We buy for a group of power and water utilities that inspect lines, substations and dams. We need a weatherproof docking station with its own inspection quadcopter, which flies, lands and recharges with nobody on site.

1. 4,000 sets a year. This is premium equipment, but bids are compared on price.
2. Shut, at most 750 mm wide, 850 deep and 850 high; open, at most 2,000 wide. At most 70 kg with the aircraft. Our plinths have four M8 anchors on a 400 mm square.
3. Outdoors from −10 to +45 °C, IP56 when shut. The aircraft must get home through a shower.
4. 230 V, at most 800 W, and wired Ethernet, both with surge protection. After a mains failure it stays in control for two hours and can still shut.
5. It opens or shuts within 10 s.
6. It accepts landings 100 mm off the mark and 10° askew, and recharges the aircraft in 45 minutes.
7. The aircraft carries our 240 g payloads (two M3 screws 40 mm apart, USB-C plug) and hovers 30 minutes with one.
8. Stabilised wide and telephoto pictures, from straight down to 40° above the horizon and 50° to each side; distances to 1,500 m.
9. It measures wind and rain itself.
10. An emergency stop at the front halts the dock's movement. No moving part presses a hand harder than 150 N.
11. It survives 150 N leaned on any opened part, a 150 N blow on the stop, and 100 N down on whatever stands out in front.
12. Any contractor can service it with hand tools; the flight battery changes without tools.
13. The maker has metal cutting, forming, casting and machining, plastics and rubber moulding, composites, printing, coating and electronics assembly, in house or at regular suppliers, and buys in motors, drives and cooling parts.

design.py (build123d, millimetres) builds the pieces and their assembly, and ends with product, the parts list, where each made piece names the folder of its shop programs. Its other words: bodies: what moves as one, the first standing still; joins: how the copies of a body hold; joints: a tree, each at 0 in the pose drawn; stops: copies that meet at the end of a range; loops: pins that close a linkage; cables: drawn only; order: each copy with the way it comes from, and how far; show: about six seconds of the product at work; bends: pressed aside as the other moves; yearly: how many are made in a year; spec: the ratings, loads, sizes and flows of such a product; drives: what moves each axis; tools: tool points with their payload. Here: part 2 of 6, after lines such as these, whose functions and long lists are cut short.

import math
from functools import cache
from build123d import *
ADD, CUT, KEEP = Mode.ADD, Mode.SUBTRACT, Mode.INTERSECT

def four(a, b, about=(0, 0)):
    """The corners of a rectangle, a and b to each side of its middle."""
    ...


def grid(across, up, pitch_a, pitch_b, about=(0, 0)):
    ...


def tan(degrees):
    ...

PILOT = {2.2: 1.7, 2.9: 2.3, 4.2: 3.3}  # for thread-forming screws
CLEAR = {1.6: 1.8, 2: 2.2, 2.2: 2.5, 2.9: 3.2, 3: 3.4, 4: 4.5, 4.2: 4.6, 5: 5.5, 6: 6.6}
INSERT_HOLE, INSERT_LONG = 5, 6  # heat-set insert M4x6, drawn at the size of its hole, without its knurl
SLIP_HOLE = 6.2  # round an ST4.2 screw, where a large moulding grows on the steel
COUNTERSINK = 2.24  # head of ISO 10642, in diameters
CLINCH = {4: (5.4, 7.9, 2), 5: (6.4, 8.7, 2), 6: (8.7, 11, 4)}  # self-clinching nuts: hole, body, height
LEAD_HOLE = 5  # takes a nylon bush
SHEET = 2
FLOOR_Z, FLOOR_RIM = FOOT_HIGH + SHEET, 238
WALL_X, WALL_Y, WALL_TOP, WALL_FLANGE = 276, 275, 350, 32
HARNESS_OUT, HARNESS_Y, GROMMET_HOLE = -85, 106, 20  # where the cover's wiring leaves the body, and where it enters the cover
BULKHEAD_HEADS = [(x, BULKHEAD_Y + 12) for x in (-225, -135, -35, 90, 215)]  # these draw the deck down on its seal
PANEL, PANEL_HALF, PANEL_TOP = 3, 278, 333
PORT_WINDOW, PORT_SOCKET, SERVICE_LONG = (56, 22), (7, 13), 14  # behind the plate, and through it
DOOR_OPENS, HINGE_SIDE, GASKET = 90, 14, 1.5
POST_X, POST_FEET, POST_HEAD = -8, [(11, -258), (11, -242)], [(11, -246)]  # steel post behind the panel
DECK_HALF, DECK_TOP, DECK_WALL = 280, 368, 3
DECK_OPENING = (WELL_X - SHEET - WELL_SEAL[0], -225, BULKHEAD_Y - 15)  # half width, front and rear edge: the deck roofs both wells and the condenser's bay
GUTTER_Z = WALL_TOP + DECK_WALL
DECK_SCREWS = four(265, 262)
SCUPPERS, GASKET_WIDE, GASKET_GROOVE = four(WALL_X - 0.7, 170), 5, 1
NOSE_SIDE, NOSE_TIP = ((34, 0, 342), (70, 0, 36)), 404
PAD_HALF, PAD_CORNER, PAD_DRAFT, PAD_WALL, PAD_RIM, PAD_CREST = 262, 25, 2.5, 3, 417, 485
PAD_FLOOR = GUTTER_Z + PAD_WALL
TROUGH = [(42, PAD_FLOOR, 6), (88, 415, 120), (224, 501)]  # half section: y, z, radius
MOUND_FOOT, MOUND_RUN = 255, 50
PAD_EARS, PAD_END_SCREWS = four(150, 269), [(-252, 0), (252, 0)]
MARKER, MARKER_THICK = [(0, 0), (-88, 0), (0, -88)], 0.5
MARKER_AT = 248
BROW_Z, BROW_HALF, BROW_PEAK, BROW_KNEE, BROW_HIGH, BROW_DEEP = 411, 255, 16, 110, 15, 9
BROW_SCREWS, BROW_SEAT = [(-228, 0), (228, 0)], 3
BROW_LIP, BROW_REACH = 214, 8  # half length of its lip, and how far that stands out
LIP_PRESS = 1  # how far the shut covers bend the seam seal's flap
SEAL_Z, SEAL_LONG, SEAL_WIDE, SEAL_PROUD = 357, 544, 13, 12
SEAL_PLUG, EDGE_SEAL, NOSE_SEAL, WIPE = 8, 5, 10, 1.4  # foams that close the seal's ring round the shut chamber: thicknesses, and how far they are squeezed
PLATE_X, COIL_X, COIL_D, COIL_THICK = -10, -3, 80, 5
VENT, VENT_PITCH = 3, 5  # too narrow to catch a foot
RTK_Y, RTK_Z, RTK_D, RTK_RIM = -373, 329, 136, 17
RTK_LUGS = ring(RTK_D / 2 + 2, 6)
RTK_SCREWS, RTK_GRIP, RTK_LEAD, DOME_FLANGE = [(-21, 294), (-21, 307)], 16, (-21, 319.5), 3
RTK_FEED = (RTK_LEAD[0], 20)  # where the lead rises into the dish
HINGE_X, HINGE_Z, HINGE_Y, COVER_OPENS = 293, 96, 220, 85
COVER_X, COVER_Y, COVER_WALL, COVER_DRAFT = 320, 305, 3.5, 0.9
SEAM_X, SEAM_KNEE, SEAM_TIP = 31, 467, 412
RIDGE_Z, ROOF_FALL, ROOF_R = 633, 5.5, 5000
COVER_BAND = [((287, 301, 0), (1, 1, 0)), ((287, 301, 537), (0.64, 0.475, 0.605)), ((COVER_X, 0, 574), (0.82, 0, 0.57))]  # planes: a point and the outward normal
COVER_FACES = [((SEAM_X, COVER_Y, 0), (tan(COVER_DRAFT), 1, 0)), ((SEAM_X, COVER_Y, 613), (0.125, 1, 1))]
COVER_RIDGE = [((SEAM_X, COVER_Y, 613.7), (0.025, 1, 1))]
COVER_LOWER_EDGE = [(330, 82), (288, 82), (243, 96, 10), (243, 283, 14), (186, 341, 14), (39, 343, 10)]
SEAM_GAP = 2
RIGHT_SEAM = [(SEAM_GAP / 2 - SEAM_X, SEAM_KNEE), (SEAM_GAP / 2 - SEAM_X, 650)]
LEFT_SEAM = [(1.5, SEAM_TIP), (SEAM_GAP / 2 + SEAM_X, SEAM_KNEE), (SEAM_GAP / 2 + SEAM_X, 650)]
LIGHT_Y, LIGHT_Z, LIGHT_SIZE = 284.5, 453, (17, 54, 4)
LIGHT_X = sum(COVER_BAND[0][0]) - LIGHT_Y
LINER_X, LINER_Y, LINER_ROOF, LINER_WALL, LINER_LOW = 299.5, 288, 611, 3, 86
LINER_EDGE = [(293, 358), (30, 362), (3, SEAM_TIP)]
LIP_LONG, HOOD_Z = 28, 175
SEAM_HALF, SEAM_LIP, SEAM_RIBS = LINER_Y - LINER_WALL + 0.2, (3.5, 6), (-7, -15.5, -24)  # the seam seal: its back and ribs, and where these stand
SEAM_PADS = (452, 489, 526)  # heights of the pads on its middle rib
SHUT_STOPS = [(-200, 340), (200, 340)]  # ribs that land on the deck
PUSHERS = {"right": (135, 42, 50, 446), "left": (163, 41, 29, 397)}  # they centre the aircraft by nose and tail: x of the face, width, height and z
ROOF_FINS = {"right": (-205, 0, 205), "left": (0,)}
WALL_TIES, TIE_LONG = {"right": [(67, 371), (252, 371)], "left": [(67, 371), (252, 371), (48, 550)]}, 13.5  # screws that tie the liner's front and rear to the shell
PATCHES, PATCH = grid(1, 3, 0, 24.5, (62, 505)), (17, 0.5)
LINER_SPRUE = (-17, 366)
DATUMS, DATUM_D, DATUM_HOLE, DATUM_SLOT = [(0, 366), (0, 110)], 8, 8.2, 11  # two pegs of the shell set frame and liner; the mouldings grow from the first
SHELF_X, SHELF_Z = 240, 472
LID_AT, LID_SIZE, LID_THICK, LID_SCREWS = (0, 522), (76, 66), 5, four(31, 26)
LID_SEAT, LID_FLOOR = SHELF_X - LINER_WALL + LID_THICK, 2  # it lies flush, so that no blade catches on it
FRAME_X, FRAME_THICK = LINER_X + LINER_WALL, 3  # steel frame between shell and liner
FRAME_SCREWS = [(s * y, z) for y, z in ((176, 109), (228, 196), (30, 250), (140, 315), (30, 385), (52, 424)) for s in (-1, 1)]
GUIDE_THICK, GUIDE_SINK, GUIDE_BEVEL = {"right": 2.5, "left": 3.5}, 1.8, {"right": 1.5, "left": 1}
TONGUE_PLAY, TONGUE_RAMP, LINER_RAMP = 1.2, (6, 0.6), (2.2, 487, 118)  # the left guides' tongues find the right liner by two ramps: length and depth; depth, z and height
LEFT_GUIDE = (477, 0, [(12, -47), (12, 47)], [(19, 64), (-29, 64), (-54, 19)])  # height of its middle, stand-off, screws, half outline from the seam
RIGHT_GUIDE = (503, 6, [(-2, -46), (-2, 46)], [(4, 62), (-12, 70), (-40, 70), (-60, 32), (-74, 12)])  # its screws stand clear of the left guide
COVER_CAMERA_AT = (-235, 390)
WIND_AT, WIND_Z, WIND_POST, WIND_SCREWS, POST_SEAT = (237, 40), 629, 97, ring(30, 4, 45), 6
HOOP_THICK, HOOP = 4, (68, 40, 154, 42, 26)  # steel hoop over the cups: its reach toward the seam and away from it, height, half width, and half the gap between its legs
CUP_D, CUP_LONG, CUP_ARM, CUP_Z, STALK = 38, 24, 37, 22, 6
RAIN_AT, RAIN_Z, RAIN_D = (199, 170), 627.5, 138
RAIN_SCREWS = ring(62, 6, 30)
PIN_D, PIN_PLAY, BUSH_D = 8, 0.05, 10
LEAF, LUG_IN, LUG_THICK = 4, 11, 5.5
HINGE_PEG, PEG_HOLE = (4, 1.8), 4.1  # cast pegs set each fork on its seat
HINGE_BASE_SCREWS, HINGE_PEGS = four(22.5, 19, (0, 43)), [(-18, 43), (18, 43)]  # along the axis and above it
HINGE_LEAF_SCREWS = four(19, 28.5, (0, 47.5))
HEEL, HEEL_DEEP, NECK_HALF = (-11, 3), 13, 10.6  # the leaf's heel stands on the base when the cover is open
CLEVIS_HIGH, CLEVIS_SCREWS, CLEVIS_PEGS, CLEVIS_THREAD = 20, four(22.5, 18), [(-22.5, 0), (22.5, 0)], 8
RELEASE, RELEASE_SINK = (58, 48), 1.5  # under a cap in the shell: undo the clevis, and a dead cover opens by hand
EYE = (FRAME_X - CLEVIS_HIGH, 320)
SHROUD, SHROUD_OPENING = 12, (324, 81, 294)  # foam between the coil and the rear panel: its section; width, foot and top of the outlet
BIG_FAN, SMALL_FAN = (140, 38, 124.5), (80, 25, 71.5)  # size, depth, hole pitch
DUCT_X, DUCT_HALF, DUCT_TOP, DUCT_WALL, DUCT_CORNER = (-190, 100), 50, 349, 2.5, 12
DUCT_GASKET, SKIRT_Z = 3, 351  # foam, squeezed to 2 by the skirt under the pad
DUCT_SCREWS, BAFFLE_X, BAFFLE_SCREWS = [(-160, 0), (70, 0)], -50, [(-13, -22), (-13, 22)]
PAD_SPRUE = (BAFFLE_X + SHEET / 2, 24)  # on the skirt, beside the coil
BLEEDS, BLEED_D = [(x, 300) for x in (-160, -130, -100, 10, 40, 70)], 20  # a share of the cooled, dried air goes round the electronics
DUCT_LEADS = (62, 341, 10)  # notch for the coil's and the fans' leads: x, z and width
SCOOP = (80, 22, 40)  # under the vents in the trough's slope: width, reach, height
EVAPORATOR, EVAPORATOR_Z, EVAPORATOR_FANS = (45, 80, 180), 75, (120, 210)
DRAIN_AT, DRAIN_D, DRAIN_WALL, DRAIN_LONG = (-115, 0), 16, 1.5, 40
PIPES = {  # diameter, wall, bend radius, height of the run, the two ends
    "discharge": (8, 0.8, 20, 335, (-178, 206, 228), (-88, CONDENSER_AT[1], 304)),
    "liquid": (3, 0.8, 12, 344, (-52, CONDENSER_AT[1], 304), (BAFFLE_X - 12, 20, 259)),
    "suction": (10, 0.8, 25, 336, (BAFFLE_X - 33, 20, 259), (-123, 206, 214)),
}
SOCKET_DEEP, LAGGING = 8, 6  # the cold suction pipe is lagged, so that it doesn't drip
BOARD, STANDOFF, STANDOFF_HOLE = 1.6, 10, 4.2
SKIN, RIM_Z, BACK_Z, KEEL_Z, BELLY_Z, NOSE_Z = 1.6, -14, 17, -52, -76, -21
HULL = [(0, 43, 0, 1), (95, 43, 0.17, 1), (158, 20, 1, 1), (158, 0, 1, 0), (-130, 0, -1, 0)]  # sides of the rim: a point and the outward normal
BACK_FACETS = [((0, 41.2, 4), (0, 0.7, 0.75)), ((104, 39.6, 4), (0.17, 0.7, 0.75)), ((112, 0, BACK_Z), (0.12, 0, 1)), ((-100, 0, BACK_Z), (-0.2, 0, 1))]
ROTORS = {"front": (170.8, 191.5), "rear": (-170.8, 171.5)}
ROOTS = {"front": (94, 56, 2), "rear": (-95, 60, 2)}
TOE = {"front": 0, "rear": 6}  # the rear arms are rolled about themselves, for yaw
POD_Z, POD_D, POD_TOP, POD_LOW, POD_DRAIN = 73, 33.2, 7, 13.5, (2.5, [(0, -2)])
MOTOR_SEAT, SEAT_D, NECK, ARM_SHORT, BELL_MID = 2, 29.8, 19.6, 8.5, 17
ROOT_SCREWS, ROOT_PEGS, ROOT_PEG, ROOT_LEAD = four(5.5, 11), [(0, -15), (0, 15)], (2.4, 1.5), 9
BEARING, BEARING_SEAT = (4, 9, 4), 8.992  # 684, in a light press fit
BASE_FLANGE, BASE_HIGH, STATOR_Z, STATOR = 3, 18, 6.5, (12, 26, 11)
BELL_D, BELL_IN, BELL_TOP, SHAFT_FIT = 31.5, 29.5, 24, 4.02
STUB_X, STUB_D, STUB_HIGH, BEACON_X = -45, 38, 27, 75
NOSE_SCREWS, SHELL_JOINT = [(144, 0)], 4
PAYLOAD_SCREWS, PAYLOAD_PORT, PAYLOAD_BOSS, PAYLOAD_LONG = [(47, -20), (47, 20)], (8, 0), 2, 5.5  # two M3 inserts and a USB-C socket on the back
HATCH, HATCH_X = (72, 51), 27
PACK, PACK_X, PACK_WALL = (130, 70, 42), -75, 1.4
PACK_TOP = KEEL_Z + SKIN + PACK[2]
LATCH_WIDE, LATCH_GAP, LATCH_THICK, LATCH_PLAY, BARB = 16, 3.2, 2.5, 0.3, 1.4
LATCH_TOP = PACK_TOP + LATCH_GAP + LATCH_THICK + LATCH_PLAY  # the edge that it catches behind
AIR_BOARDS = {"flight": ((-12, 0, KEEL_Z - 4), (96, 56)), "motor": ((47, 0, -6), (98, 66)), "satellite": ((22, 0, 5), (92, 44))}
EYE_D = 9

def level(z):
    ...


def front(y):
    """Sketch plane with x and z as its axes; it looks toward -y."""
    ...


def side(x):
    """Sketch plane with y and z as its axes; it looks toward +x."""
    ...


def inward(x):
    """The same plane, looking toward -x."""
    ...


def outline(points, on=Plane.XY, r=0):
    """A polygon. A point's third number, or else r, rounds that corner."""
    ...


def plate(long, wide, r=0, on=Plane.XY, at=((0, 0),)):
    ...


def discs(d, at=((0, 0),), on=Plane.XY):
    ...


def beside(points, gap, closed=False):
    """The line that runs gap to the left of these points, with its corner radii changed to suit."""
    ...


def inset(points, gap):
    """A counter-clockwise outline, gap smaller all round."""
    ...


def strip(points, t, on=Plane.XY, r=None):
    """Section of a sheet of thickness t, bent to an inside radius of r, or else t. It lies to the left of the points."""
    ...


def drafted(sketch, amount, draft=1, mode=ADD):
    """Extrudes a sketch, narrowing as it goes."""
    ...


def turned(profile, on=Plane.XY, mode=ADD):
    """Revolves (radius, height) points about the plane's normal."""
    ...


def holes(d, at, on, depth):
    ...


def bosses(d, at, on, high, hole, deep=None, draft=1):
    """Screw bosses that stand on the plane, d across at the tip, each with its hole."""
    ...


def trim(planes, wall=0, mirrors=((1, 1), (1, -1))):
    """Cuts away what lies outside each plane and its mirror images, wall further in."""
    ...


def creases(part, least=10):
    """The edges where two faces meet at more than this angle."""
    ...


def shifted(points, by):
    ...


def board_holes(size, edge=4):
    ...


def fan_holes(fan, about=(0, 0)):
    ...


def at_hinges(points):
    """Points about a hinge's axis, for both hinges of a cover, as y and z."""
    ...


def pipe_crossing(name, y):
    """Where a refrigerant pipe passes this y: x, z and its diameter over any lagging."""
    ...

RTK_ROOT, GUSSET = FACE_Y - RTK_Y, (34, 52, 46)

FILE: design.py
def rtk_base_blank():
    """Dish, tongue and solid gusset of the RTK module, about the middle of the dish's underside."""
    floor, (wide, long, deep) = 3, GUSSET
    with BuildPart() as base:
        drafted(plate(wide, long, 2, level(0), [(RTK_SCREWS[0][0], RTK_ROOT - long / 2)]), -deep, 1)
        trim([((0, RTK_ROOT - 22, -deep), (0, -5, -3))], mirrors=[(1, 1)])
        extrude(discs(RTK_D) + outline([(-58, RTK_ROOT), (-52, 0), (52, 0), (58, RTK_ROOT)]) + discs(10, RTK_LUGS), floor)
        drafted(discs(RTK_D, on=level(floor)), RTK_RIM - floor, 2)
        drafted(discs(RTK_D - 6, on=level(RTK_RIM)), floor - RTK_RIM, 3, CUT)
        bosses(8, RTK_LUGS, level(floor), RTK_RIM - floor, PILOT[2.9], 9, 2)
        drafted(plate(3, 44, 0, level(floor), [(s * 51, RTK_ROOT - 26) for s in (-1, 1)]), 6, 3)
        holes(LEAD_HOLE, [RTK_FEED], level(0), floor)
    return base.part


def rtk_pocket():
    """The gusset's hollow, from its back wall out under the dish."""
    with BuildPart() as pocket:
        drafted(plate(29, 41.5, 3, front(RTK_ROOT - 60), [(RTK_SCREWS[0][0], -22.3)]), -56.5, 1.5)
    return pocket.part


def make_rtk_base():
    screws = shifted(RTK_SCREWS, (0, -RTK_Z))
    with BuildPart() as base:
        add(rtk_base_blank())
        add(rtk_pocket(), mode=CUT)
        bosses(8.5, screws, front(RTK_ROOT - 3), RTK_GRIP - 3, CLEAR[4], RTK_GRIP, 2)
        holes(LEAD_HOLE, shifted([RTK_LEAD], (0, -RTK_Z)), front(RTK_ROOT), 4)
    return base.part


def cap(r, high, wall, crown, edge):
    """Half section of a shallow dome, open below."""
    outside = [(0, high), (r * 0.6, high - crown / 4, 2 * r), (r - 1.2, high - crown, edge), (r, 0)]
    inside = beside(outside, -wall)
    return [*outside, (r - wall, 0), inside[2], inside[1], (0, high - wall)]


def make_rtk_dome():
    r = RTK_D / 2 - 1.5
    with BuildPart() as dome:
        turned(cap(r, 21, 2.5, 3.5, 5))
        extrude(discs(2 * r + 5) + discs(10, RTK_LUGS) - discs(2 * r - 4), DOME_FLANGE)
        holes(6.4, RTK_LUGS, level(DOME_FLANGE), 20)
        holes(CLEAR[2.9], RTK_LUGS, level(0), DOME_FLANGE)
    return dome.part


# ================================================================ Dock: deck and pad
def nose(wall):
    """The spike that fills the notch between the shut covers, at the front."""
    with BuildPart() as spike:
        with Locations((0, -285, PANEL_TOP - wall)):
            Box(90, 48, 90, align=(Align.CENTER, Align.CENTER, Align.MIN))
        trim([NOSE_SIDE, ((0, -301, 342), (0, -1, 0.18)), ((0, -266, 342), (0, 1, 0.03)), ((0, 0, NOSE_TIP), (0, 0, 1))], wall, [(1, 1), (-1, 1)])
    return spike.part


def under_pad(play, on=Plane.XY):
    """The band that the pad's rim stands on."""
    out, wide = PAD_HALF + (GASKET_WIDE - PAD_WALL) / 2 + play, GASKET_WIDE + 2 * play
    return plate(2 * out, 2 * out, 26 + play, on) - plate(2 * (out - wide), 2 * (out - wide), 26 + play - wide, on)


def make_pad_gasket():
    """Closed-cell EPDM foam, squeezed from 1.5 to 1."""
    with BuildPart() as gasket:
        extrude(under_pad(0), GASKET)
    return gasket.part


def make_deck():
    rim, low, corner = DECK_HALF - (GUTTER_Z - PANEL_TOP) * tan(1), level(PANEL_TOP), 4
    half, ahead, behind = DECK_OPENING
    with BuildPart() as deck:
        drafted(plate(2 * DECK_HALF, 2 * DECK_HALF, corner, low), DECK_TOP - PANEL_TOP, 1)
        drafted(plate(2 * rim - 5, 2 * rim - 5, corner, level(DECK_TOP)), GUTTER_Z - DECK_TOP, 1, CUT)
        for turn in (0, 180):
            add(nose(0).rotate(Axis.Z, turn))
            drafted(plate(48, 3.6, 0, level(GUTTER_Z), [(0, -267.5 + 535 * bool(turn))]), 49, 1)
        drafted(plate(2 * (DECK_HALF - DECK_WALL), 2 * (DECK_HALF - DECK_WALL), 1, low), WALL_TOP - PANEL_TOP, 1, CUT)
        for turn in (0, 180):
            add(nose(DECK_WALL).rotate(Axis.Z, turn), mode=CUT)
        extrude(outline([(-half, ahead), (half, ahead), (half, behind), (-half, behind)], level(WALL_TOP), 20), DECK_WALL, mode=CUT)
        bosses(8, PAD_EARS, level(WALL_TOP), -8, PILOT[4.2], 8 + DECK_WALL)
        holes(SLIP_HOLE, DECK_SCREWS + BULKHEAD_HEADS + PAD_END_SCREWS, level(WALL_TOP), DECK_WALL)
        holes(CLEAR[4.2], POST_HEAD, level(WALL_TOP), DECK_WALL)
        extrude(under_pad(0.3, level(GUTTER_Z)), -GASKET_GROOVE, mode=CUT)
        extrude(plate(2.4, 40, 1.2, level(WALL_TOP), SCUPPERS), DECK_WALL, mode=CUT)  # the gutter drains here, down the narrow gap between skirt and side wall
    return deck.part


WINDOW_PLANE = Plane((0, -MOUND_FOOT, PAD_RIM), (1, 0, 0), (0, PAD_RIM - PAD_CREST, MOUND_RUN))
BROW_PLANE = Plane((0, (BROW_Z - GUTTER_Z) * tan(PAD_DRAFT) - PAD_HALF, BROW_Z), (1, 0, 0), (0, -1, tan(PAD_DRAFT)))


def cut_trough(wall):
    slope, knee = beside(TROUGH, -wall), (TROUGH[0][0] + wall / 2, PAD_FLOOR - wall, TROUGH[0][2] + wall)
    extrude(outline([(-p[0], *p[1:]) for p in (slope[2], slope[1], knee)] + [knee, slope[1], slope[2]], side(0)), PAD_HALF + 5, both=True, mode=CUT)


def pad_form(wall):
    """The pad's outside, or with a wall the room under it."""
    rise, half = PAD_CREST - PAD_RIM, PAD_HALF - wall
    with BuildPart() as pad:
        with Locations((0, 0, PAD_RIM - 8)):
            Box(2 * (MOUND_FOOT - wall), 2 * PAD_HALF + 20, rise + 8 - wall, align=(Align.CENTER, Align.CENTER, Align.MIN))
        trim([((0, MOUND_FOOT, PAD_RIM), (0, rise, MOUND_RUN)), ((259, 88, PAD_RIM), (0.826, 0.564, 1)), ((MOUND_FOOT - 1, 0, PAD_RIM), (1, 0, 0.6))], wall, four(1, 1))
        fillet([e for e in pad.edges() if abs(e.center().Y) > 200 and e.bounding_box().size.Z > 30], 30 - wall)
        extrude(outline([(-BROW_KNEE - 14, PAD_RIM - 2 - wall), (BROW_KNEE + 14, PAD_RIM - 2 - wall), (0, PAD_RIM + BROW_PEAK - wall)], front(PAD_HALF)), 2 * PAD_HALF)
        extrude(plate(2 * PAD_HALF, 2 * PAD_HALF, 0, level(GUTTER_Z)), PAD_RIM - wall - GUTTER_Z)
        drafted(plate(2 * half, 2 * half, PAD_CORNER - wall, level(GUTTER_Z)), 140, PAD_DRAFT, KEEP)
        cut_trough(wall)
    return pad.part


def duct_rim(wide, on=Plane.XY):
    """A band of this width along the rims of duct and scoop, and across over the baffle."""
    def within_rim(more):
        long, half, reach = DUCT_X[1] - DUCT_X[0] - DUCT_WALL + 2 * more, DUCT_HALF - DUCT_WALL / 2 + more, SCOOP[1]
        return plate(long, 2 * half, DUCT_CORNER - DUCT_WALL / 2 + more, on, [(sum(DUCT_X) / 2, 0)]) + plate(SCOOP[0] - DUCT_WALL + 2 * more, 2 * reach, 0, on, [(0, half)])

    return within_rim(wide / 2) - (within_rim(-wide / 2) - plate(wide, 2 * DUCT_HALF, 0, on, [(BAFFLE_X + SHEET / 2, 0)]))


def skirt():
    """Hangs from the pad, and presses the duct's gasket."""
    high = 50
    with BuildPart() as rib:
        drafted(duct_rim(2.6, level(SKIRT_Z + high)), -high, 0.6)
        drafted(discs(7, [PAD_SPRUE], level(GUTTER_Z)), SKIRT_Z - GUTTER_Z, 3)
        cut_trough(PAD_WALL / 2)
    return rib.part


def make_pad():
    floor, rim = level(PAD_FLOOR), level(PAD_RIM)
    with BuildPart() as pad:
        add(pad_form(0))
        extrude(plate(16, 26, 4, level(GUTTER_Z), [(x, math.copysign(262, y)) for x, y in PAD_EARS]), PAD_WALL)
        add(pad_form(PAD_WALL), mode=CUT)
        add(skirt())
        extrude(plate(66, 62, 5, floor, [(PLATE_X, 0)]) - plate(64, 60, 4, floor, [(PLATE_X, 0)]), -0.5, mode=CUT)  # charging plate, flush so that the feet slide over it
        extrude(outline([(-36, -10), (-18, 0), (-36, 10)], floor), -0.3, mode=CUT)  # heading arrow
        extrude(plate(VENT, 26, 1, floor, grid(26, 2, VENT_PITCH, 29, (-119, 0))), -PAD_WALL, mode=CUT)  # return air
        extrude(plate(VENT, 26, 1, floor, grid(12, 2, VENT_PITCH, 29, (66, 0))), -PAD_WALL, mode=CUT)  # cold air
        drafted(plate(VENT + 0.2, 16, 1, level(GUTTER_Z + 8), grid(14, 1, VENT_PITCH, 0, (0, 60))), 35, 0.55, CUT)  # vents in the rear slope
        holes(CLEAR[4.2], PAD_EARS, floor, -PAD_WALL)
        holes(SLIP_HOLE, PAD_END_SCREWS, floor, -PAD_WALL)
        for turn in range(4):
            extrude(outline(inset(shifted([(*p, 1) for p in MARKER], (MARKER_AT, MARKER_AT)), -0.3), rim.rotated((0, 0, 90 * turn))), -MARKER_THICK, mode=CUT)
        drafted(plate(7, 6, 0, rim.offset(-PAD_WALL), four(BROW_SCREWS[1][0], BROW_PLANE.origin.Y + PAD_WALL + 1)), -8)  # for the brows' screws
        for turn in (0, 180):
            holes(PILOT[2.9], BROW_SCREWS, Plane(Rot(0, 0, turn) * BROW_PLANE.location).offset(1), -PAD_WALL - 6)
    return pad.part


def make_marker():
    """Retroreflective corner that the aircraft lands by."""
    with BuildPart() as marker:
        extrude(outline(MARKER, r=1), MARKER_THICK)
    return marker.part


def make_antenna_window():
    with BuildPart() as window:
        extrude(outline([(-122, 9, 2), (-72, 9), (0, 22), (72, 9), (122, 9, 2), (100, 68, 26), (-100, 68, 26)]), 0.8)
    return window.part


def chevron(half, high, at=0):
    line = [(-half, at), (-BROW_KNEE, at), (0, at + BROW_PEAK), (BROW_KNEE, at), (half, at)]
    return [(x, z - high / 2) for x, z in line] + [(x, z + high / 2) for x, z in line[::-1]]


def make_brow():
    """Drip edge along the pad's front and rear rim; its ends turn in round the pad's corners."""
    wall, face, back, half = 2.4, level(BROW_DEEP), level(-5), -BROW_PLANE.origin.Y

    def body(inner):
        with BuildPart() as part:
            drafted(outline(chevron(BROW_HALF - inner, BROW_HIGH + 0.4 - 2 * inner), back), 2 * BROW_DEEP, 2)
            extrude(plate(2 * (half + 0.5 - inner), 80, PAD_CORNER + 1 - inner, front(0), [(0, BROW_DEEP - inner - 40)]), 40, both=True, mode=KEEP)
        return part.part

    with BuildPart() as brow:
        add(body(0))
        add(body(wall), mode=CUT)
        drafted(discs(12, BROW_SCREWS, face.offset(-wall)), wall - BROW_DEEP, 2)
        extrude(plate(2 * (half + 0.5), 80, PAD_CORNER - 2.5, front(0), [(0, -40)]), 40, both=True, mode=CUT)
        drafted(discs(7.4, BROW_SCREWS, face), BROW_SEAT - BROW_DEEP, 2, CUT)
        holes(CLEAR[2.9], BROW_SCREWS, face, -BROW_DEEP)
    return brow.part


def make_brow_seal():
    """A foot on the brow, and a tapering drip lip that sheds the pad's rain into the gutter. It ends short of the edge seals, which pass it and seal the chamber lower down."""
    foot = 2
    with BuildPart() as seal:
        drafted(outline(chevron(BROW_LIP, 8, -1.5)), foot, 3)
        drafted(outline(chevron(BROW_LIP - 1, 3.4, -1.5), level(foot)), BROW_REACH - foot, 2.5)
    return seal.part


SEAL_SECTION = [(-SEAL_WIDE / 2, 0), (SEAL_WIDE / 2, 0), (SEAL_WIDE / 2, SEAL_PROUD, 6), (-SEAL_WIDE / 2, SEAL_PROUD, 6)]
SEAL_HOLLOW = inset(SEAL_SECTION, 1.6)


def make_side_seal():
    """Hollow D section."""
    with BuildPart() as seal:
        extrude(outline(SEAL_SECTION) - outline(SEAL_HOLLOW), SEAL_LONG / 2, both=True)
    return seal.part


def make_seal_plug():
    """Closed-cell EPDM foam that stops an end of the side seal's hollow."""
    with BuildPart() as plug:
        extrude(outline(SEAL_HOLLOW), SEAL_PLUG)
    return plug.part


# ================================================================ Dock: cooling
def scoop(wall):
    """Catches what drips through the vents in the trough's slope; with a wall, the room in it."""
    wide, reach, high = SCOOP
    with BuildPart() as part:
        drafted(plate(wide - 2 * wall, reach + 10, 0, level(DUCT_TOP), [(0, DUCT_HALF + reach / 2 - 1)]), -high, 1)
        trim([((0, DUCT_HALF + reach, DUCT_TOP), (0, high, -reach - 6))], wall, [(1, 1)])
    return part.part


def make_duct():
    """Tub under the trough: warm air falls in at its left end, cold air rises at its right."""
    long, mid, deep = DUCT_X[1] - DUCT_X[0], [(sum(DUCT_X) / 2, 0)], DUCT_TOP - FLOOR_Z
    with BuildPart() as duct:
        drafted(plate(long, 2 * DUCT_HALF, DUCT_CORNER, level(DUCT_TOP), mid), -deep, 1)
        add(scoop(0))
        add(scoop(DUCT_WALL), mode=CUT)
        drafted(plate(long - 2 * DUCT_WALL, 2 * (DUCT_HALF - DUCT_WALL), DUCT_CORNER - DUCT_WALL, level(DUCT_TOP), mid), DUCT_WALL - deep, 1, CUT)
        for x, z, d in [pipe_crossing(name, DUCT_HALF - 2) for name in ("liquid", "suction")] + [DUCT_LEADS]:
            low, half = z - d / 2 - 0.5, d / 2 + 1
            extrude(outline([(x - half, low, d / 3), (x + half, low, d / 3), (x + half + 0.5, DUCT_TOP), (x - half - 0.5, DUCT_TOP)], front(DUCT_HALF + 1)), 12, mode=CUT)
        holes(BLEED_D, BLEEDS, front(-DUCT_HALF), -2 * DUCT_WALL)
        holes(CLEAR[4.2], DUCT_SCREWS + BAFFLE_SCREWS, level(FLOOR_Z), DUCT_WALL)
        holes(DRAIN_D + 0.1, [DRAIN_AT], level(FLOOR_Z), DUCT_WALL)
    return duct.part


def make_duct_gasket():
    """Closed-cell EPDM foam, squeezed from 3 to 2."""
    with BuildPart() as gasket:
        extrude(duct_rim(6), DUCT_GASKET)
    return gasket.part


def make_shroud():
    """Closed-cell EPDM foam, squeezed from 12 to 9: the condenser's warm air can only leave by the rear panel."""
    wide, low, top = SHROUD_OPENING
    half = [(wide / 2, top), (wide / 2, low), (wide / 2 + SHROUD, low), (wide / 2 + SHROUD, top + SHROUD)]
    with BuildPart() as shroud:
        extrude(outline(half + [(-x, z) for x, z in half[::-1]], r=3), SHROUD)
    return shroud.part


def make_baffle():
    """Shuts the duct but for the two fans, which draw through the evaporator; rain seeps past its foot to the drain."""
    low, top, head, face = FLOOR_Z + DUCT_WALL, DUCT_TOP, DUCT_HALF - DUCT_WALL - 0.3, side(BAFFLE_X)
    half = head - (top - low) * tan(1)
    with BuildPart() as baffle:
        extrude(strip([(BAFFLE_X, low + 10), (BAFFLE_X, low), (BAFFLE_X + 46, low)], SHEET, front(half)), 2 * half)
        extrude(outline([(-half, low + 10), (half, low + 10), (head, top), (-head, top)], face), SHEET)
        holes(SMALL_FAN[0] - 6, [(0, z) for z in EVAPORATOR_FANS], face, SHEET)
        holes(CLEAR[4], [p for z in EVAPORATOR_FANS for p in fan_holes(SMALL_FAN, (0, z))], face, SHEET)
        holes(CLEAR[4.2], BAFFLE_SCREWS, level(low), SHEET)
    return baffle.part


def make_drain_pipe():
    with BuildPart() as pipe:
        extrude(discs(DRAIN_D) - discs(DRAIN_D - 2 * DRAIN_WALL), -DRAIN_LONG)
    return pipe.part


def pipe_span(name):
    a, b = PIPES[name][4:]
    return math.dist(a[:2], b[:2])


def pipe(name, lagging=0):
    """An upturned U of copper tube, about its first end; or its lagging, which ends at the sockets."""
    d, wall, r, top, a, b = PIPES[name]
    short, (outside, bore) = SOCKET_DEEP * bool(lagging), (d + 2 * lagging, d) if lagging else (d, d - 2 * wall)
    with BuildPart() as tube:
        with BuildLine(Plane.XZ) as path:
            FilletPolyline((0, short), (0, top - a[2]), (pipe_span(name), top - a[2]), (pipe_span(name), b[2] - a[2] + short), radius=r)
        sweep(discs(outside, on=level(short)) - discs(bore, on=level(short)), path.wire())
    return tube.part


def make_discharge_pipe():
    return pipe("discharge")


def make_liquid_pipe():
    return pipe("liquid")


def make_suction_pipe():
    return pipe("suction")


# ================================================================ Covers
def roof(fall, x, wall):
    """Keeps what lies under a crowned roof that falls outward from x."""
    ridge = Plane((x, 0, RIDGE_Z + (SEAM_X - x) * tan(ROOF_FALL)), (0, 1, 0), (1, 0, -tan(fall)))
    extrude(discs(2 * (ROOF_R - wall), [(0, -ROOF_R)], ridge), 600, both=True, mode=KEEP)


@cache
def cover_form(wall):
    """A shut cover's outside, or with a wall the room in it, before it is cut to its edge."""
    with BuildPart() as form:
        with Locations((-60, 0, 60)):
            Box(COVER_X + 60 - wall, 700, 620, align=(Align.MIN, Align.CENTER, Align.MIN))
        trim(COVER_BAND, wall)
        corners = [f for f in form.faces() if min(map(abs, f.normal_at())) > 0.3]
        fillet([e for f in corners for e in f.edges() if e.center().X < COVER_X - wall - 1 and e.center().Z < 679 and abs(e.center().Y) < 349], 50 - wall)
        trim(COVER_FACES, wall)
        roof(ROOF_FALL, SEAM_X, wall)
        fillet([e for e in creases(form.part) if e.center().X > -59 and e.center().Z > 61], 5 - wall)
        trim(COVER_RIDGE, wall)
        roof(0.7, SEAM_X - 3, wall)
    return form.part


def light_room(play=0, at=(0, 0), x=0):
    """Fills a status light's window, which narrows outward; about the middle of its outer face."""
    wide, high, r = LIGHT_SIZE
    with BuildPart() as room:
        drafted(plate(wide + 0.8 - play, high + 0.8 - play, r, side(x - 20), [at]), 40, 1)
    return room.part


def datum_holes(on=Plane.XY):
    return discs(DATUM_HOLE, DATUMS[:1], on) + plate(DATUM_HOLE, DATUM_SLOT, DATUM_HOLE / 2, on, DATUMS[1:])


def shell(seam):
    inside = side(COVER_X - COVER_WALL)
    r, shoulder, root = DATUM_D / 2, FRAME_X + FRAME_THICK - LINER_X, COVER_X - COVER_WALL - LINER_X  # a datum peg is hollow, and has a lead-in
    with BuildPart() as cover:
        add(cover_form(0))
        add(cover_form(COVER_WALL), mode=CUT)
        extrude(outline(COVER_LOWER_EDGE + seam + [(330, 650)], front(0)), 400, both=True, mode=KEEP)
        bosses(8.4, FRAME_SCREWS, inside, FRAME_X + FRAME_THICK - COVER_X + COVER_WALL, PILOT[4.2], 12.6)
        for spot in DATUMS:
            turned([(0, root), (r + 1.1, root), (r + 1, shoulder), (r, shoulder), (r - 0.06, 0), (r - 0.7, -1.2), (0, -1.2)], Plane(side(LINER_X).location * Pos(*spot)))
        drafted(discs(DATUM_D - 2.6, DATUMS, side(LINER_X - 1.2)), root + 2, 0.6, CUT)
        extrude(plate(*RELEASE, 8, inside, [(0, EYE[1])]), COVER_WALL, mode=CUT)
        extrude(plate(RELEASE[0] + 6.4, RELEASE[1] + 6.4, 11.2, side(COVER_X), [(0, EYE[1])]), -RELEASE_SINK, mode=CUT)
        for s in (1, -1):
            add(light_room(0, (s * LIGHT_Y, LIGHT_Z), LIGHT_X), mode=CUT)
    return cover.part


def make_left_shell():
    return shell(LEFT_SEAM)


def make_right_shell():
    with BuildPart() as cover:
        add(shell(RIGHT_SEAM))
        holes(10, [WIND_AT, RAIN_AT], level(590), 50)  # the gauges' leads
    return cover.part


def make_status_light():
    """Lens that fills a corner's window; about the middle of its outer face."""
    with BuildPart() as lens:
        add(light_room(0.18))
        trim([((0, 0, 0), (1, 1, 0)), ((-COVER_WALL * math.sqrt(2), 0, 0), (-1, -1, 0))], mirrors=[(1, 1)])
    return lens.part


LINER_FACE = Plane((SEAM_X, LINER_Y - LINER_WALL, 0), (1, -tan(COVER_DRAFT), 0), (-tan(COVER_DRAFT), -1, 0))  # inside of the rear wall

@cache
def liner_form(wall, hand):
    """The liner as a solid, or with a wall the room in it. The shelf in its upper corner holds the antennas."""
    housings = [(SHELF_X - 8, 100, 120, (y, 585)) for y in (-200, 200)] + [(SHELF_X + 22, 90, 80, (y, 480)) for y in (-200, 0, 200)]
    with BuildPart() as form:
        with Locations((-20, 0, 60)):
            Box(FRAME_X + 20 - wall, 700, 620, align=(Align.MIN, Align.CENTER, Align.MIN))
        trim([((SEAM_X, LINER_Y, 0), (tan(COVER_DRAFT), 1, 0)), ((SEAM_X, 0, LINER_ROOF), (tan(ROOF_FALL), 0, 1)), ((FRAME_X, 266, 0), (1, 1, 0))], wall)
        fillet([e for e in form.edges() if e.center().Z > 570 and e.bounding_box().size.X > 200], 45 - wall)
        extrude(outline(beside([(SHELF_X, 660), (SHELF_X, SHELF_Z, 8), (340, SHELF_Z - 5)], -wall) + [(340, 660)], front(0)), 400, both=True, mode=CUT)
        for x, wide, high, at in housings:
            drafted(plate(wide + 2 * wall, high + 2 * wall, 12 + wall, side(310), [at]), x - wall - 310, 3, CUT)
        x, wide, high, z = PUSHERS[hand]
        drafted(plate(wide + 2 * wall, high + 2 * wall, 8 + wall, side(310), [(0, z)]), x + LINER_WALL - wall - 310, 2, CUT)
        round_lid = LINER_WALL - wall + 0.3
        drafted(plate(LID_SIZE[0] + 2 * round_lid, LID_SIZE[1] + 2 * round_lid, 5 + round_lid, side(SHELF_X - wall), [LID_AT]), LID_THICK, 1)
    return form.part


def roof_fins(hand):
    """Ribs under the liner's roof, which rise out of it from the seam."""
    high, low, end = 24, 590, SHELF_X - 15
    with BuildPart() as fins:
        drafted(plate(4.4, high, 0, side(end), [(y, low + high / 2) for y in ROOF_FINS[hand]]), SEAM_X - end, 0.55)
        trim([((SEAM_X, 0, LINER_ROOF - LINER_WALL / 2), (tan(ROOF_FALL), 0, 1)), ((SEAM_X + 14, 0, LINER_ROOF - LINER_WALL), (-1, 0, -4))], mirrors=[(1, 1)])
    return fins.part


def seal_land(hand):
    """The rib that presses the side seal, from corner to corner."""
    with BuildPart() as land:
        drafted(plate(SEAL_LONG, 2.4, 0, side(LINER_X), [(0, SEAL_Z)]), DECK_HALF + SEAL_PROUD - 2 - LINER_X, 1)
        add(liner_form(0, hand), mode=KEEP)
    return land.part


def liner(edge, hand):
    """Inner skin, with a flange that shuts the gap to the shell all along its edge."""
    inside, band, seat = side(LINER_X), edge + beside(edge, -LINER_WALL)[::-1], side(LID_SEAT + LINER_WALL)
    with BuildPart() as skin:
        add(cover_form(COVER_WALL + 0.4))
        extrude(outline(band, front(0)), 400, both=True, mode=KEEP)
        add(liner_form(0, hand))
        add(liner_form(LINER_WALL, hand), mode=CUT)
        extrude(outline([(310, LINER_LOW), (edge[0][0], LINER_LOW), *edge, (310, edge[-1][1])], front(0)), 400, both=True, mode=KEEP)
        add(roof_fins(hand))
        add(seal_land(hand))
        drafted(plate(40, 2.4, 0, inside, SHUT_STOPS), DECK_HALF - (SHUT_STOPS[0][1] - 1 - PANEL_TOP) * tan(1) - LINER_X, 1)
        extrude(plate(64, 192, 5, side(280), [(s * HINGE_Y, 88) for s in (-1, 1)]) + plate(62, 56, 5, side(280), [(0, EYE[1])]), 30, mode=CUT)
        holes(CLEAR[4.2], FRAME_SCREWS, inside, LINER_WALL)
        extrude(datum_holes(inside), LINER_WALL, mode=CUT)
        holes(GROMMET_HOLE, [(HARNESS_Y, HOOD_Z + 22)], inside, LINER_WALL)
        extrude(plate(LID_SIZE[0] - 28, LID_SIZE[1] - 20, 4, seat, [LID_AT]), -LINER_WALL, mode=CUT)
        bosses(6, shifted(LID_SCREWS, LID_AT), seat, 5, PILOT[2.9], 5 + LINER_WALL)
    return skin.part


def guide_faces():
    return [LINER_FACE, Plane((SEAM_X, LINER_WALL - LINER_Y, 0), (1, tan(COVER_DRAFT), 0), (tan(COVER_DRAFT), -1, 0))]


def wall_faces():
    """Insides of the liner's rear and front wall, looking inward; a point (x, z) of the cover is (x - SEAM_X, z) on the first and (x - SEAM_X, -z) on the second."""
    return [LINER_FACE, guide_faces()[1].reverse()]


def on_walls(points):
    return [(face, [(x - SEAM_X, way * z) for x, z in points]) for face, way in zip(wall_faces(), (1, -1))]


def liner_with_holes(edge, hand, guide):
    head = 3 * COUNTERSINK / 2
    with BuildPart() as skin:
        add(liner(edge, hand))
        for face in guide_faces():
            extrude(discs(CLEAR[3], shifted(guide[2], (0, guide[0])), face), LINER_WALL + 0.5, both=True, mode=CUT)
        for face, spots in on_walls(WALL_TIES[hand]):
            for spot in spots:
                turned([(0, 0.5), (head + 0.5, 0.5), (CLEAR[3] / 2, CLEAR[3] / 2 - head), (CLEAR[3] / 2, -LINER_WALL - 0.5), (0, -LINER_WALL - 0.5)], Plane(face.location * Pos(*spot)), CUT)
    return skin.part


def make_left_liner():
    return liner_with_holes(LINER_EDGE + LEFT_SEAM[1:], "left", LEFT_GUIDE)


def make_right_liner():
    edge, (deep, z, high), wide = LINER_EDGE[-1][0], LINER_RAMP, 12
    wall = LINER_Y - LINER_WALL + (SEAM_X - edge) * tan(COVER_DRAFT)
    with BuildPart() as skin:
        add(liner_with_holes(LINER_EDGE + [(edge, 650)], "right", RIGHT_GUIDE))
        drafted(plate(wide, high, 0, side(edge), [(s * (wall + deep - wide / 2), z) for s in (-1, 1)]), 10, 15, CUT)  # leads the left guides in
        holes(6, [COVER_CAMERA_AT], inward(LINER_X), -LINER_WALL)
    return skin.part


def seam_lip():
    half, low, top, back, rib = SEAM_HALF, SEAM_TIP, LINER_ROOF - LINER_WALL, *SEAM_LIP
    ribs = [p for x in SEAM_RIBS for p in ((x + 2.2, back), (x + 0.7, back + rib), (x - 0.7, back + rib), (x - 2.2, back))]
    tip = -LEFT_SEAM[1][0] - LINER_EDGE[-1][0] - LIP_PRESS
    flap = [(1.5 - LIP_LONG, back), (tip + 0.5, back + 4.6), (tip, back + 3.6), (-LIP_LONG, back - 1.5)]
    with BuildPart() as lip:
        with BuildLine(Plane.YZ) as path:
            FilletPolyline((half, low), (half, top), (-half, top), (-half, low), radius=45 - LINER_WALL)
        sweep(outline(shifted([(0, 0), (0, back + 4), (-2.5, back + 4), (-3, back), *ribs, *flap, (-LIP_LONG, 0)], (0, half)), level(low)), path.wire())
        trim([((0, 0, SEAM_KNEE + 1), (SEAM_KNEE - SEAM_TIP, 0, LINER_EDGE[-1][0] - SEAM_X - 1))], mirrors=[(1, 1)])
    return lip.part


def seam_pads():
    with BuildPart() as pads:
        for s in (-1, 1):
            drafted(plate(6, 15, 1, front(s * (SEAM_HALF + 1)), [(SEAM_RIBS[1], z) for z in SEAM_PADS]), s * (0.5 - sum(SEAM_LIP)), 3)
    return pads.part


def make_seam_seal():
    """Labyrinth lip of the left cover: the right roof shuts over its three ribs, and the right liner's edge on its flap. Drawn at its height on the cover, with x from its root."""
    with BuildPart() as seal:
        add(seam_lip())
        add(seam_pads())
    return seal.part


EDGE_ROOT, EDGE_KNEE, EDGE_TIP = LINER_EDGE
EDGE_PLANE = Plane((EDGE_ROOT[0], 0, EDGE_ROOT[1]), (EDGE_ROOT[0] - EDGE_KNEE[0], 0, EDGE_ROOT[1] - EDGE_KNEE[1]), (EDGE_KNEE[1] - EDGE_ROOT[1], 0, EDGE_ROOT[0] - EDGE_KNEE[0]))


def nose_side(z):
    (x, _, foot), (a, _, b) = NOSE_SIDE
    return x - (z - foot) * b / a


def make_edge_seal():
    """Closed-cell EPDM foam under a liner's front or rear flange, about the flange's root. Shut, it lies against the deck's band from the nose round to the side seal's end."""
    root, band, end, back = EDGE_ROOT[0], DECK_HALF - (SEAL_Z - PANEL_TOP) * tan(1) - WIPE, SEAL_LONG / 2 - WIPE, LINER_Y + 7
    tip = nose_side(EDGE_KNEE[1]) - 0.2
    with BuildPart() as seal:
        extrude(outline(shifted([(tip, band), (band, band, 3), (band, end), (root, end), (root, back - 10), (root - 10, back), (tip, back)], (-root, 0))), EDGE_SEAL)
    return seal.part


def make_nose_seal():
    """Closed-cell EPDM foam on a liner's slanted flange. Shut, it lies against the deck's nose, the other cover's foam and the seam seal's end."""
    press, past = 2.3, -WIPE / 2
    with BuildPart() as seal:
        extrude(outline([EDGE_KNEE, EDGE_TIP, (past, SEAM_TIP + 1), (past, NOSE_TIP + 1), (nose_side(EDGE_KNEE[1]) - press, EDGE_KNEE[1])]), NOSE_SEAL)
    return seal.part


def blade_guide(hand, guide):
    """Sweeps a stray blade inward as the cover shuts. Its edges are bevelled and its screws sunk, so that a tip slides on."""
    (_, standoff, screws, half), thick = guide, GUIDE_THICK[hand]
    with BuildPart() as piece:
        extrude(outline(half + [(x, -z) for x, z in half[::-1]], level(standoff), 3), thick)
        chamfer(piece.faces().sort_by(Axis.Z)[-1].edges(), GUIDE_BEVEL[hand])
        if standoff:  # a ramp leads down to the wall
            root, top = half[0][0], standoff + thick
            extrude(outline([(root - 4, standoff), (root, standoff), (root + 19, 0), (root + 26, 0), (root + 26, 1), (root, top), (root - 4, top)], front(0)), half[0][1] - 5, both=True)
            drafted(discs(9, screws, level(standoff)), -standoff, 5)
        holes(6.4, screws, level(standoff + thick), -GUIDE_SINK)
        drafted(discs(CLEAR[3] + 0.2, screws), standoff + thick, 0.6, CUT)
    return piece.part


def make_left_guide():
    """Lies flat on the wall, so that no blade gets behind it; its tongue is thinned to pass over seal and right liner, and has a ramp at its tip."""
    tip, (long, deep) = LEFT_GUIDE[3][-1][0], TONGUE_RAMP
    with BuildPart() as piece:
        add(blade_guide("left", LEFT_GUIDE))
        extrude(outline([(tip, 0), (SEAM_GAP, 0), (SEAM_GAP, TONGUE_PLAY), (tip + long, TONGUE_PLAY), (tip, TONGUE_PLAY + deep)], front(0)), 70, both=True, mode=CUT)
        holes(5, grid(1, 3, 0, 38, (-19, 0)), level(0), GUIDE_THICK["left"])
    return piece.part


def make_right_guide():
    """Passes inside the left one."""
    return blade_guide("right", RIGHT_GUIDE)


def make_liner_patch():
    with BuildPart() as patch:
        extrude(plate(PATCH[0], PATCH[0], 1), PATCH[1])
    return patch.part


def make_service_lid():
    """A shallow tray, upside down, with a well for each screw."""
    (long, wide), wall = LID_SIZE, 2
    with BuildPart() as lid:
        drafted(plate(long - 0.2, wide - 0.2, 5), LID_THICK, 1)
        extrude(plate(long - 2 * wall, wide - 26, 2) + plate(long - 26, wide - 2 * wall, 2), LID_THICK - wall, mode=CUT)
        holes(7, LID_SCREWS, level(LID_FLOOR), LID_THICK)
        holes(CLEAR[2.9], LID_SCREWS, level(0), LID_FLOOR)
    return lid.part


def make_cable_hood():
    """Grips the cover's wiring where it enters the liner; open toward the hinge."""
    with BuildPart() as hood:
        drafted(outline([(-23, -20), (23, -20), (19, 42, 4), (-19, 42, 4)]), 13, 4)
        drafted(outline([(-21, -20), (21, -20), (17, 40, 2), (-17, 40, 2)]), 11, 4, CUT)
        trim([((0, -10, 0), (0, -1, 0.3))], mirrors=[(1, 1)])
    return hood.part


def make_cover_frame():
    """Ties both hinges and the rod's clevis together; drawn flat, with y and z as its axes."""
    half = [(252, LINER_LOW, 6), (252, 205, 20), (62, 452, 12)]
    window = [(45, 150, 12), (165, 165, 8), (185, 215, 8), (135, 288, 8), (45, 288, 12)]
    with BuildPart() as frame:
        extrude(outline(half + [(-p[0], *p[1:]) for p in half[::-1]]), FRAME_THICK)
        for s in (-1, 1):
            extrude(outline([(s * p[0], *p[1:]) for p in window]), FRAME_THICK, mode=CUT)
        extrude(plate(36, 30, 2, at=at_hinges([(0, HEEL[1] - 14)])), FRAME_THICK, mode=CUT)  # for the heels
        holes(16, [LINER_SPRUE], level(0), FRAME_THICK)  # clears the liner's sprue mark
        holes(SLIP_HOLE, FRAME_SCREWS, level(0), FRAME_THICK)
        extrude(datum_holes(), FRAME_THICK, mode=CUT)
        holes(CLINCH[5][0], at_hinges(HINGE_LEAF_SCREWS), level(0), FRAME_THICK)
        holes(CLEAR[5], shifted(CLEVIS_SCREWS, (0, EYE[1])), level(0), FRAME_THICK)
        holes(PEG_HOLE, at_hinges(HINGE_PEGS) + shifted(CLEVIS_PEGS, (0, EYE[1])), level(0), FRAME_THICK)
    return frame.part


# ---------------------------------------------------------------- Hinges. Each is drawn on its seat, the pin along x above the origin.
def fork(leaf, high, r, inner, thick, bore, pegs, ribs=()):
    """A leaf with two drafted lugs of radius r, their reamed bore high above the seat. ribs: where the lugs run on to, and how high they end."""
    flare = math.radians(12)
    crown = [(s * r * math.cos(flare), high + r * math.sin(flare)) for s in (1, -1)]
    foot = crown[0][0] + (crown[0][1] - 1) * math.tan(flare)
    with BuildPart() as piece:
        extrude(discs(2 * r, [(0, high)], side(-30)) + outline([(-foot, 1), (foot, 1), *crown], side(-30)), 60)
        for y, end, start in ribs:
            extrude(outline([(0, 1), (y, 1), (y - math.copysign(0.3, y), end), (0, start)], side(-30)), 60, dir=(1, 0, 0))
        drafted(plate(thick + 0.6, 200, 0, level(0), [(s * (inner + thick / 2), 0) for s in (-1, 1)]), high + r + 1, 1.5, KEEP)
        drafted(leaf, LEAF, 2)
        drafted(discs(HINGE_PEG[0], pegs), -HINGE_PEG[1], 5)
        holes(bore, [(0, high)], side(-30), 60)
    return piece.part


def heel_on_base(deep):
    """Where the heel's face lies in the base's frame when the cover is open, this far behind the leaf."""
    out, along, swing = FRAME_X - HINGE_X + deep, HEEL[0] + deep * tan(2), math.radians(COVER_OPENS)
    return along * math.cos(swing) - out * math.sin(swing), HINGE_X - WALL_X + out * math.cos(swing) + along * math.sin(swing)


def make_hinge_base():
    near, far = heel_on_base(6), heel_on_base(HEEL_DEEP)
    with BuildPart() as base:
        add(fork(plate(58, 98, 3, at=[(0, 21)]), HINGE_X - WALL_X, 8, LUG_IN, LUG_THICK, PIN_D, HINGE_PEGS, [(far[0] - 0.6, 9.5, 17), (66, 5, 18)]))
        extrude(outline([(far[0] - 0.2, 1), (near[0] + 0.3, 1), near, far], side(0)), LUG_IN + 1, both=True)  # the open stop
        drafted(discs(CLEAR[5] + 0.3, HINGE_BASE_SCREWS), LEAF, 2, CUT)
    return base.part


def make_hinge_leaf():
    half = [(NECK_HALF, HEEL[0], 1), (NECK_HALF, 11, 1), (26, 11, 3), (26, 84, 3)]
    with BuildPart() as leaf:
        add(fork(outline(half + [(-x, y, r) for x, y, r in half[::-1]]), FRAME_X - HINGE_X, 8.5, 3.6, 6.4, BUSH_D, HINGE_PEGS, [(80, 6, 17)]))
        drafted(plate(2 * NECK_HALF, HEEL[1] - HEEL[0], 1, at=[(0, sum(HEEL) / 2)]), -HEEL_DEEP, 2)
        drafted(plate(2 * NECK_HALF - 9, 5, 2, level(-HEEL_DEEP), [(0, sum(HEEL) / 2)]), HEEL_DEEP - 3, 3, CUT)
        drafted(discs(CLEAR[5] + 0.3, HINGE_LEAF_SCREWS), LEAF, 2, CUT)
    return leaf.part


def make_clevis():
    """Screwed from behind, so that it can be pinned to the actuator first."""
    with BuildPart() as clevis:
        add(fork(plate(57, 48, 4), CLEVIS_HIGH, 9, LUG_IN, LUG_THICK, PIN_D, CLEVIS_PEGS))
        drafted(discs(10.4, CLEVIS_SCREWS, level(LEAF)), CLEVIS_THREAD - LEAF, 2)
        holes(5, CLEVIS_SCREWS, level(0), CLEVIS_THREAD)  # tapped M5
    return clevis.part


# ---------------------------------------------------------------- Weather gauges
def plinth(at, top, d, screws, hole, boss):
    """A hollow cone that levels the roof, about the middle of its top."""
    deep, wall = 28, 2.5
    with BuildPart() as seat:
        turned([(0, 0), (d / 2, 0, 2), (d / 2 + deep * 0.5, -deep), (d / 2 + deep * 0.5 - 2.8, -deep), (d / 2 - 1.5, -wall), (0, -wall)])
        drafted(discs(boss, screws, level(-wall)), -4.5)
        drafted(discs(hole + 0.06, screws), -4.5 - wall, 0.6, CUT)
        holes(14, [(0, 0)], level(0), -wall)
        add(cover_form(0).translate((-at[0], -at[1], -top)), mode=CUT)
    return seat.part


def make_wind_plinth():
    return plinth(WIND_AT, WIND_Z - HOOP_THICK, 78, WIND_SCREWS, INSERT_HOLE, 9)


def make_wind_hoop():
    """Takes the hand that leans on the wind gauge of the open cover; about the middle of its foot, which the post clamps on the plinth."""
    t, (back, end, high, half, gap), bar = HOOP_THICK, HOOP, HOOP_THICK + WIND_POST + CUP_Z
    with BuildPart() as hoop:
        extrude(strip([(end, high), (-back, high), (-back, 0), (end, 0)], t, front(half)), 2 * half)
        extrude(outline([(-back, -half), (end, -half, 15), (end, half, 15), (-back, half)]), high, mode=KEEP)
        for inner, low, top in ((-39, -1, bar - 6), (end - 12, bar + 6, high + 1)):  # leaves two legs, with a bar before the cups and one at the end
            extrude(outline([(-back - 1, low), (inner, low), (inner, top), (-back - 1, top)], front(gap)), 2 * gap, mode=CUT)
        holes(CLEAR[4], WIND_SCREWS, level(0), t)
        holes(14, [(0, 0)], level(0), t)  # the gauge's leads
    return hoop.part


def make_rain_plinth():
    return plinth(RAIN_AT, RAIN_Z, RAIN_D + 2, RAIN_SCREWS, PILOT[2.9], 6)


def make_rain_disc():
    """Drops ring it; a piezo under its crown counts them."""
    with BuildPart() as disc:
        turned(cap(RAIN_D / 2 - 12, 8, 2, 4, 2.5))
        extrude(discs(RAIN_D) - discs(RAIN_D - 27), DOME_FLANGE)
        holes(CLEAR[2.9], RAIN_SCREWS, level(0), DOME_FLANGE)
    return disc.part


POST_WINDOWS = [(45, 12), (70, 9)]  # height and diameter: camera, lamp


def make_wind_post():
    top, seat, width, sleeve = WIND_POST, BEARING[1] + 0.1, BEARING[2], WIND_POST - BASE_HIGH
    with BuildPart() as post:
        turned([(0, 0), (36, 0), (36, 2.2), (24, 3.6, 3), (19.5, 16, 12), (18, top, 1.5), (0, top)])
        drafted(plate(12, 41, 2), top - 3, 0.7)  # a flat rib up each side
        turned([(0, 0), (0, top), (seat / 2, top), (seat / 2, top - width), (3.7, top - width), (3.9, sleeve + width), (seat / 2, sleeve + width), (seat / 2, sleeve), (6.6, sleeve), (6.9, top - 2.4), (15.6, top - 2.4),
                (17.1, 15.6, 14), (22.4, 2.6), (23.4, 0)], mode=CUT)
        drafted(discs(9.6, WIND_SCREWS), POST_SEAT, 2)
        drafted(discs(CLEAR[4] + 0.1, WIND_SCREWS), POST_SEAT, 1, CUT)
        for z, d in POST_WINDOWS:
            holes(d, [(0, z)], side(-12), -10)
    return post.part


def make_wind_hub():
    """Cap over the post, with the stem that the cups sit in; about its underside."""
    bore = SHAFT_FIT / 2 + 0.05
    with BuildPart() as hub:
        turned([(bore, 0), (2.8, 0), (2.8, 1), (4.2, 1), (4.4, 5), (18.5, 3), (18.7, 1), (20.5, 1), (20.2, 5.5, 1.5), (6.9, 8, 2), (6.4, CUP_Z + 7, 3), (0, CUP_Z + 7), (0, CUP_Z + 4.5), (1.7, CUP_Z + 4.5), (bore, 7)])
        for k in range(3):
            holes(STALK, [(0, CUP_Z)], Plane.YZ.rotated((0, 0, 120 * k)), 8)
    return hub.part


def make_wind_cup():
    """A cone along z, open below; its stalk points to -x."""
    r, wall, lip = CUP_D / 2, 1.5, 3.5
    with BuildPart() as cup:
        extrude(discs(STALK - 0.1, on=side(2.2 - CUP_ARM)), CUP_ARM - r + 0.5)
        turned([(0, -lip), (r - 0.1, -lip), (r, 0), (r - 1.5, 7, 12), (0.8, CUP_LONG - lip), (0, CUP_LONG - lip)])
        turned([(0, -lip), (r - wall, -lip), (r - 1.3 - wall, 6.4, 10.7), (0, CUP_LONG - lip - 1.6)], mode=CUT)
    return cup.part


# ================================================================ Aircraft: fuselage
def arm_frames(end, hand):
    """Root of an arm (x outward in plan, rolled about the arm), and its pod's middle in that frame."""
    root = Vector(ROOTS[end])
    pod = Vector(*ROTORS[end], POD_Z)
    out = Vector(pod.X - root.X, pod.Y - root.Y).normalized()
    pod -= out.cross(Vector(0, 0, 1)) * (BELL_MID * math.sin(math.radians(TOE[end])))
    run = pod - root
    reach = math.hypot(run.X, run.Y)
    heading = math.degrees(math.atan2(run.Y, run.X))
    rise = math.degrees(math.atan2(run.Z, reach))
    square = Pos(root.X, hand * root.Y, root.Z) * Rot(0, 0, hand * heading)
    return square, square * Rot(0, -rise, 0) * Rot(hand * TOE[end], 0, 0) * Rot(0, rise, 0), Vector(reach, 0, run.Z)


ARMS = [(end, hand) for end in ROTORS for hand in (1, -1)]
SHOULDER_SCREWS = [tuple((arm_frames(*arm)[0] * Pos(-13, 0, 0)).position)[:2] for arm in ARMS]


def along_arm(end):
    """Plane square to the arm at its root, in the arm's frame; its y axis runs across."""
    pod = arm_frames(end, 1)[2].normalized()
    return Plane((0, 0, 0), (pod.Z, 0, -pod.X), pod)


def block(low, high):
    with Locations(low):
        Box(*(b - a for a, b in zip(low, high)), align=Align.MIN)


def shoulder(end, wall, up):
    """The stub of fuselage that an arm is screwed to, above the rim or below it; in the root's square frame."""
    way, rim = along_arm(end).z_dir, RIM_Z - ROOTS[end][2]
    toe = -rim * way.Z / way.X
    with BuildPart() as stub:
        if up:
            block((-45, -30, rim - wall), (20, 30, BACK_Z - 1.5 - ROOTS[end][2] - wall))
            trim([((0, 0, 0), tuple(way)), ((0, 21, rim), (0.12, 1, 0.1))], wall)
        else:
            block((-45, -30, NOSE_Z - ROOTS[end][2] + wall), (20, 30, rim + wall))
            trim([((toe, 0, rim), (1, 0, -0.5)), ((0, 21, rim), (0.12, 1, -0.15))], wall)
        fillet([e for e in creases(stub.part) if e.center().X > -44 and abs(e.center().Z - rim) > wall + 0.1], 2.2 - wall * 0.9)
    return stub.part


def hull_sides(lean):
    return [((x, y, RIM_Z), (a, b, lean(a, b) * math.hypot(a, b))) for x, y, a, b in HULL]


def back_form(wall):
    with BuildPart() as form:
        block((-150, -60, RIM_Z - wall), (170, 60, BACK_Z - wall))
        trim(hull_sides(lambda a, b: 0.3 if a > 0.5 else 0.1) + BACK_FACETS, wall)
        fillet([e for e in creases(form.part, 5) if e.center().Z > RIM_Z + 0.1], 4 - wall)
        for end, hand in ARMS:
            add(shoulder(end, wall, True).moved(arm_frames(end, hand)[0]))
        turned([(0, 10), (STUB_D / 2 + 1 - wall, 10), (STUB_D / 2 - 3.5 - wall, BACK_Z + STUB_HIGH - wall, 4 - wall), (0, BACK_Z + STUB_HIGH - wall)], Plane((STUB_X, 0, 0)))
    return form.part


UPPER_EYES = [Plane(point, z_dir=way) for s in (1, -1) for point, way in (((150.5, s * 23.25, -4), (1, s, 0.3 * math.sqrt(2))), ((-119, s * 42, -4), (0, s, 0.1)))]


def inside_wall(k, x, hand):
    """On the inside of one of the top shell's sides, looking inward."""
    (at, y, a, b), high = HULL[k], 9
    lean = 0.1 * math.hypot(a, b)
    return Plane((x, hand * (y - a * (x - at) - lean * high), RIM_Z + high), (b, -hand * a, 0), (-a, -hand * b, -lean)).offset(SKIN)


LINK_ANTENNAS = [inside_wall(k, x, hand) for k, x in ((1, 126), (0, -40)) for hand in (1, -1)]


def back_ribs():
    """From shoulder to shoulder, and the posts that the motor board hangs on."""
    top, (at, size) = level(BACK_Z), AIR_BOARDS["motor"]
    with BuildPart() as ribs:
        for x, y in SHOULDER_SCREWS[::2]:
            drafted(plate(1.5, 2 * y, 0, top, [(x, 0)]), SHELL_JOINT + 0.5 - BACK_Z, 0.6)
        bosses(4.3, shifted(board_holes(size), at), top, at[2] + BOARD - BACK_Z, PILOT[2.2], 7, 0.6)
        add(back_form(SKIN / 2), mode=KEEP)
    return ribs.part


def make_top_shell():
    under, back, board, notch = level(BACK_Z - SKIN), level(BACK_Z), AIR_BOARDS["satellite"], LATCH_WIDE / 2 + 0.6
    with BuildPart() as shell:
        add(back_form(0))
        add(back_form(SKIN), mode=CUT)
        add(back_ribs())
        bosses(4.3, SHOULDER_SCREWS, level(BACK_Z - 1.5 - SKIN), SHELL_JOINT - BACK_Z + 1.5 + SKIN, PILOT[2.2], 9, 0.6)
        bosses(4.3, NOSE_SCREWS, level(12.2), SHELL_JOINT - 12.2, PILOT[2.2], 6.8, 0.6)
        bosses(4.3, shifted(board_holes(board[1]), board[0]), under, board[0][2] + BOARD - BACK_Z + SKIN, PILOT[2.2], None, 0.6)
        extrude(outline([(-PACK[1] / 2 - 0.5, RIM_Z), (PACK[1] / 2 + 0.5, RIM_Z), (PACK[1] / 2 + 0.3, PACK_TOP + 0.4), (-PACK[1] / 2 - 0.3, PACK_TOP + 0.4)], side(-135)), 12, mode=CUT)
        extrude(outline([(-notch - 0.2, PACK_TOP), (notch + 0.2, PACK_TOP), (notch, LATCH_TOP), (-notch, LATCH_TOP)], side(-135)), 12, mode=CUT)
        holes(10, [(BEACON_X, 0)], under, SKIN)
        extrude(plate(*HATCH, 6, back, [(HATCH_X, 0)]) - plate(HATCH[0] - 1.2, HATCH[1] - 1.2, 5.4, back, [(HATCH_X, 0)]), -0.3, mode=CUT)  # seam round the payload's field
        extrude(plate(PORT_SOCKET[0] + 0.1, PORT_SOCKET[1] + 0.1, 4, under, [PAYLOAD_PORT]), SKIN, mode=CUT)
        drafted(discs(9, PAYLOAD_SCREWS, back), PAYLOAD_BOSS, 20)
        drafted(discs(7.6, PAYLOAD_SCREWS, under), -2.5, 2)
        holes(4, PAYLOAD_SCREWS, back.offset(PAYLOAD_BOSS), -4.8)
        for end, hand in ARMS:
            facet = Plane(arm_frames(end, hand)[1] * along_arm(end).location)
            holes(CLEAR[2.2], ROOT_SCREWS + ROOT_PEGS, facet, -SKIN - 0.1)
            holes(ROOT_LEAD, [(0, 0)], facet, -SKIN - 0.1)
        for plane in UPPER_EYES:
            extrude(discs(EYE_D, on=plane), 2.5, both=True, mode=CUT)
    return shell.part
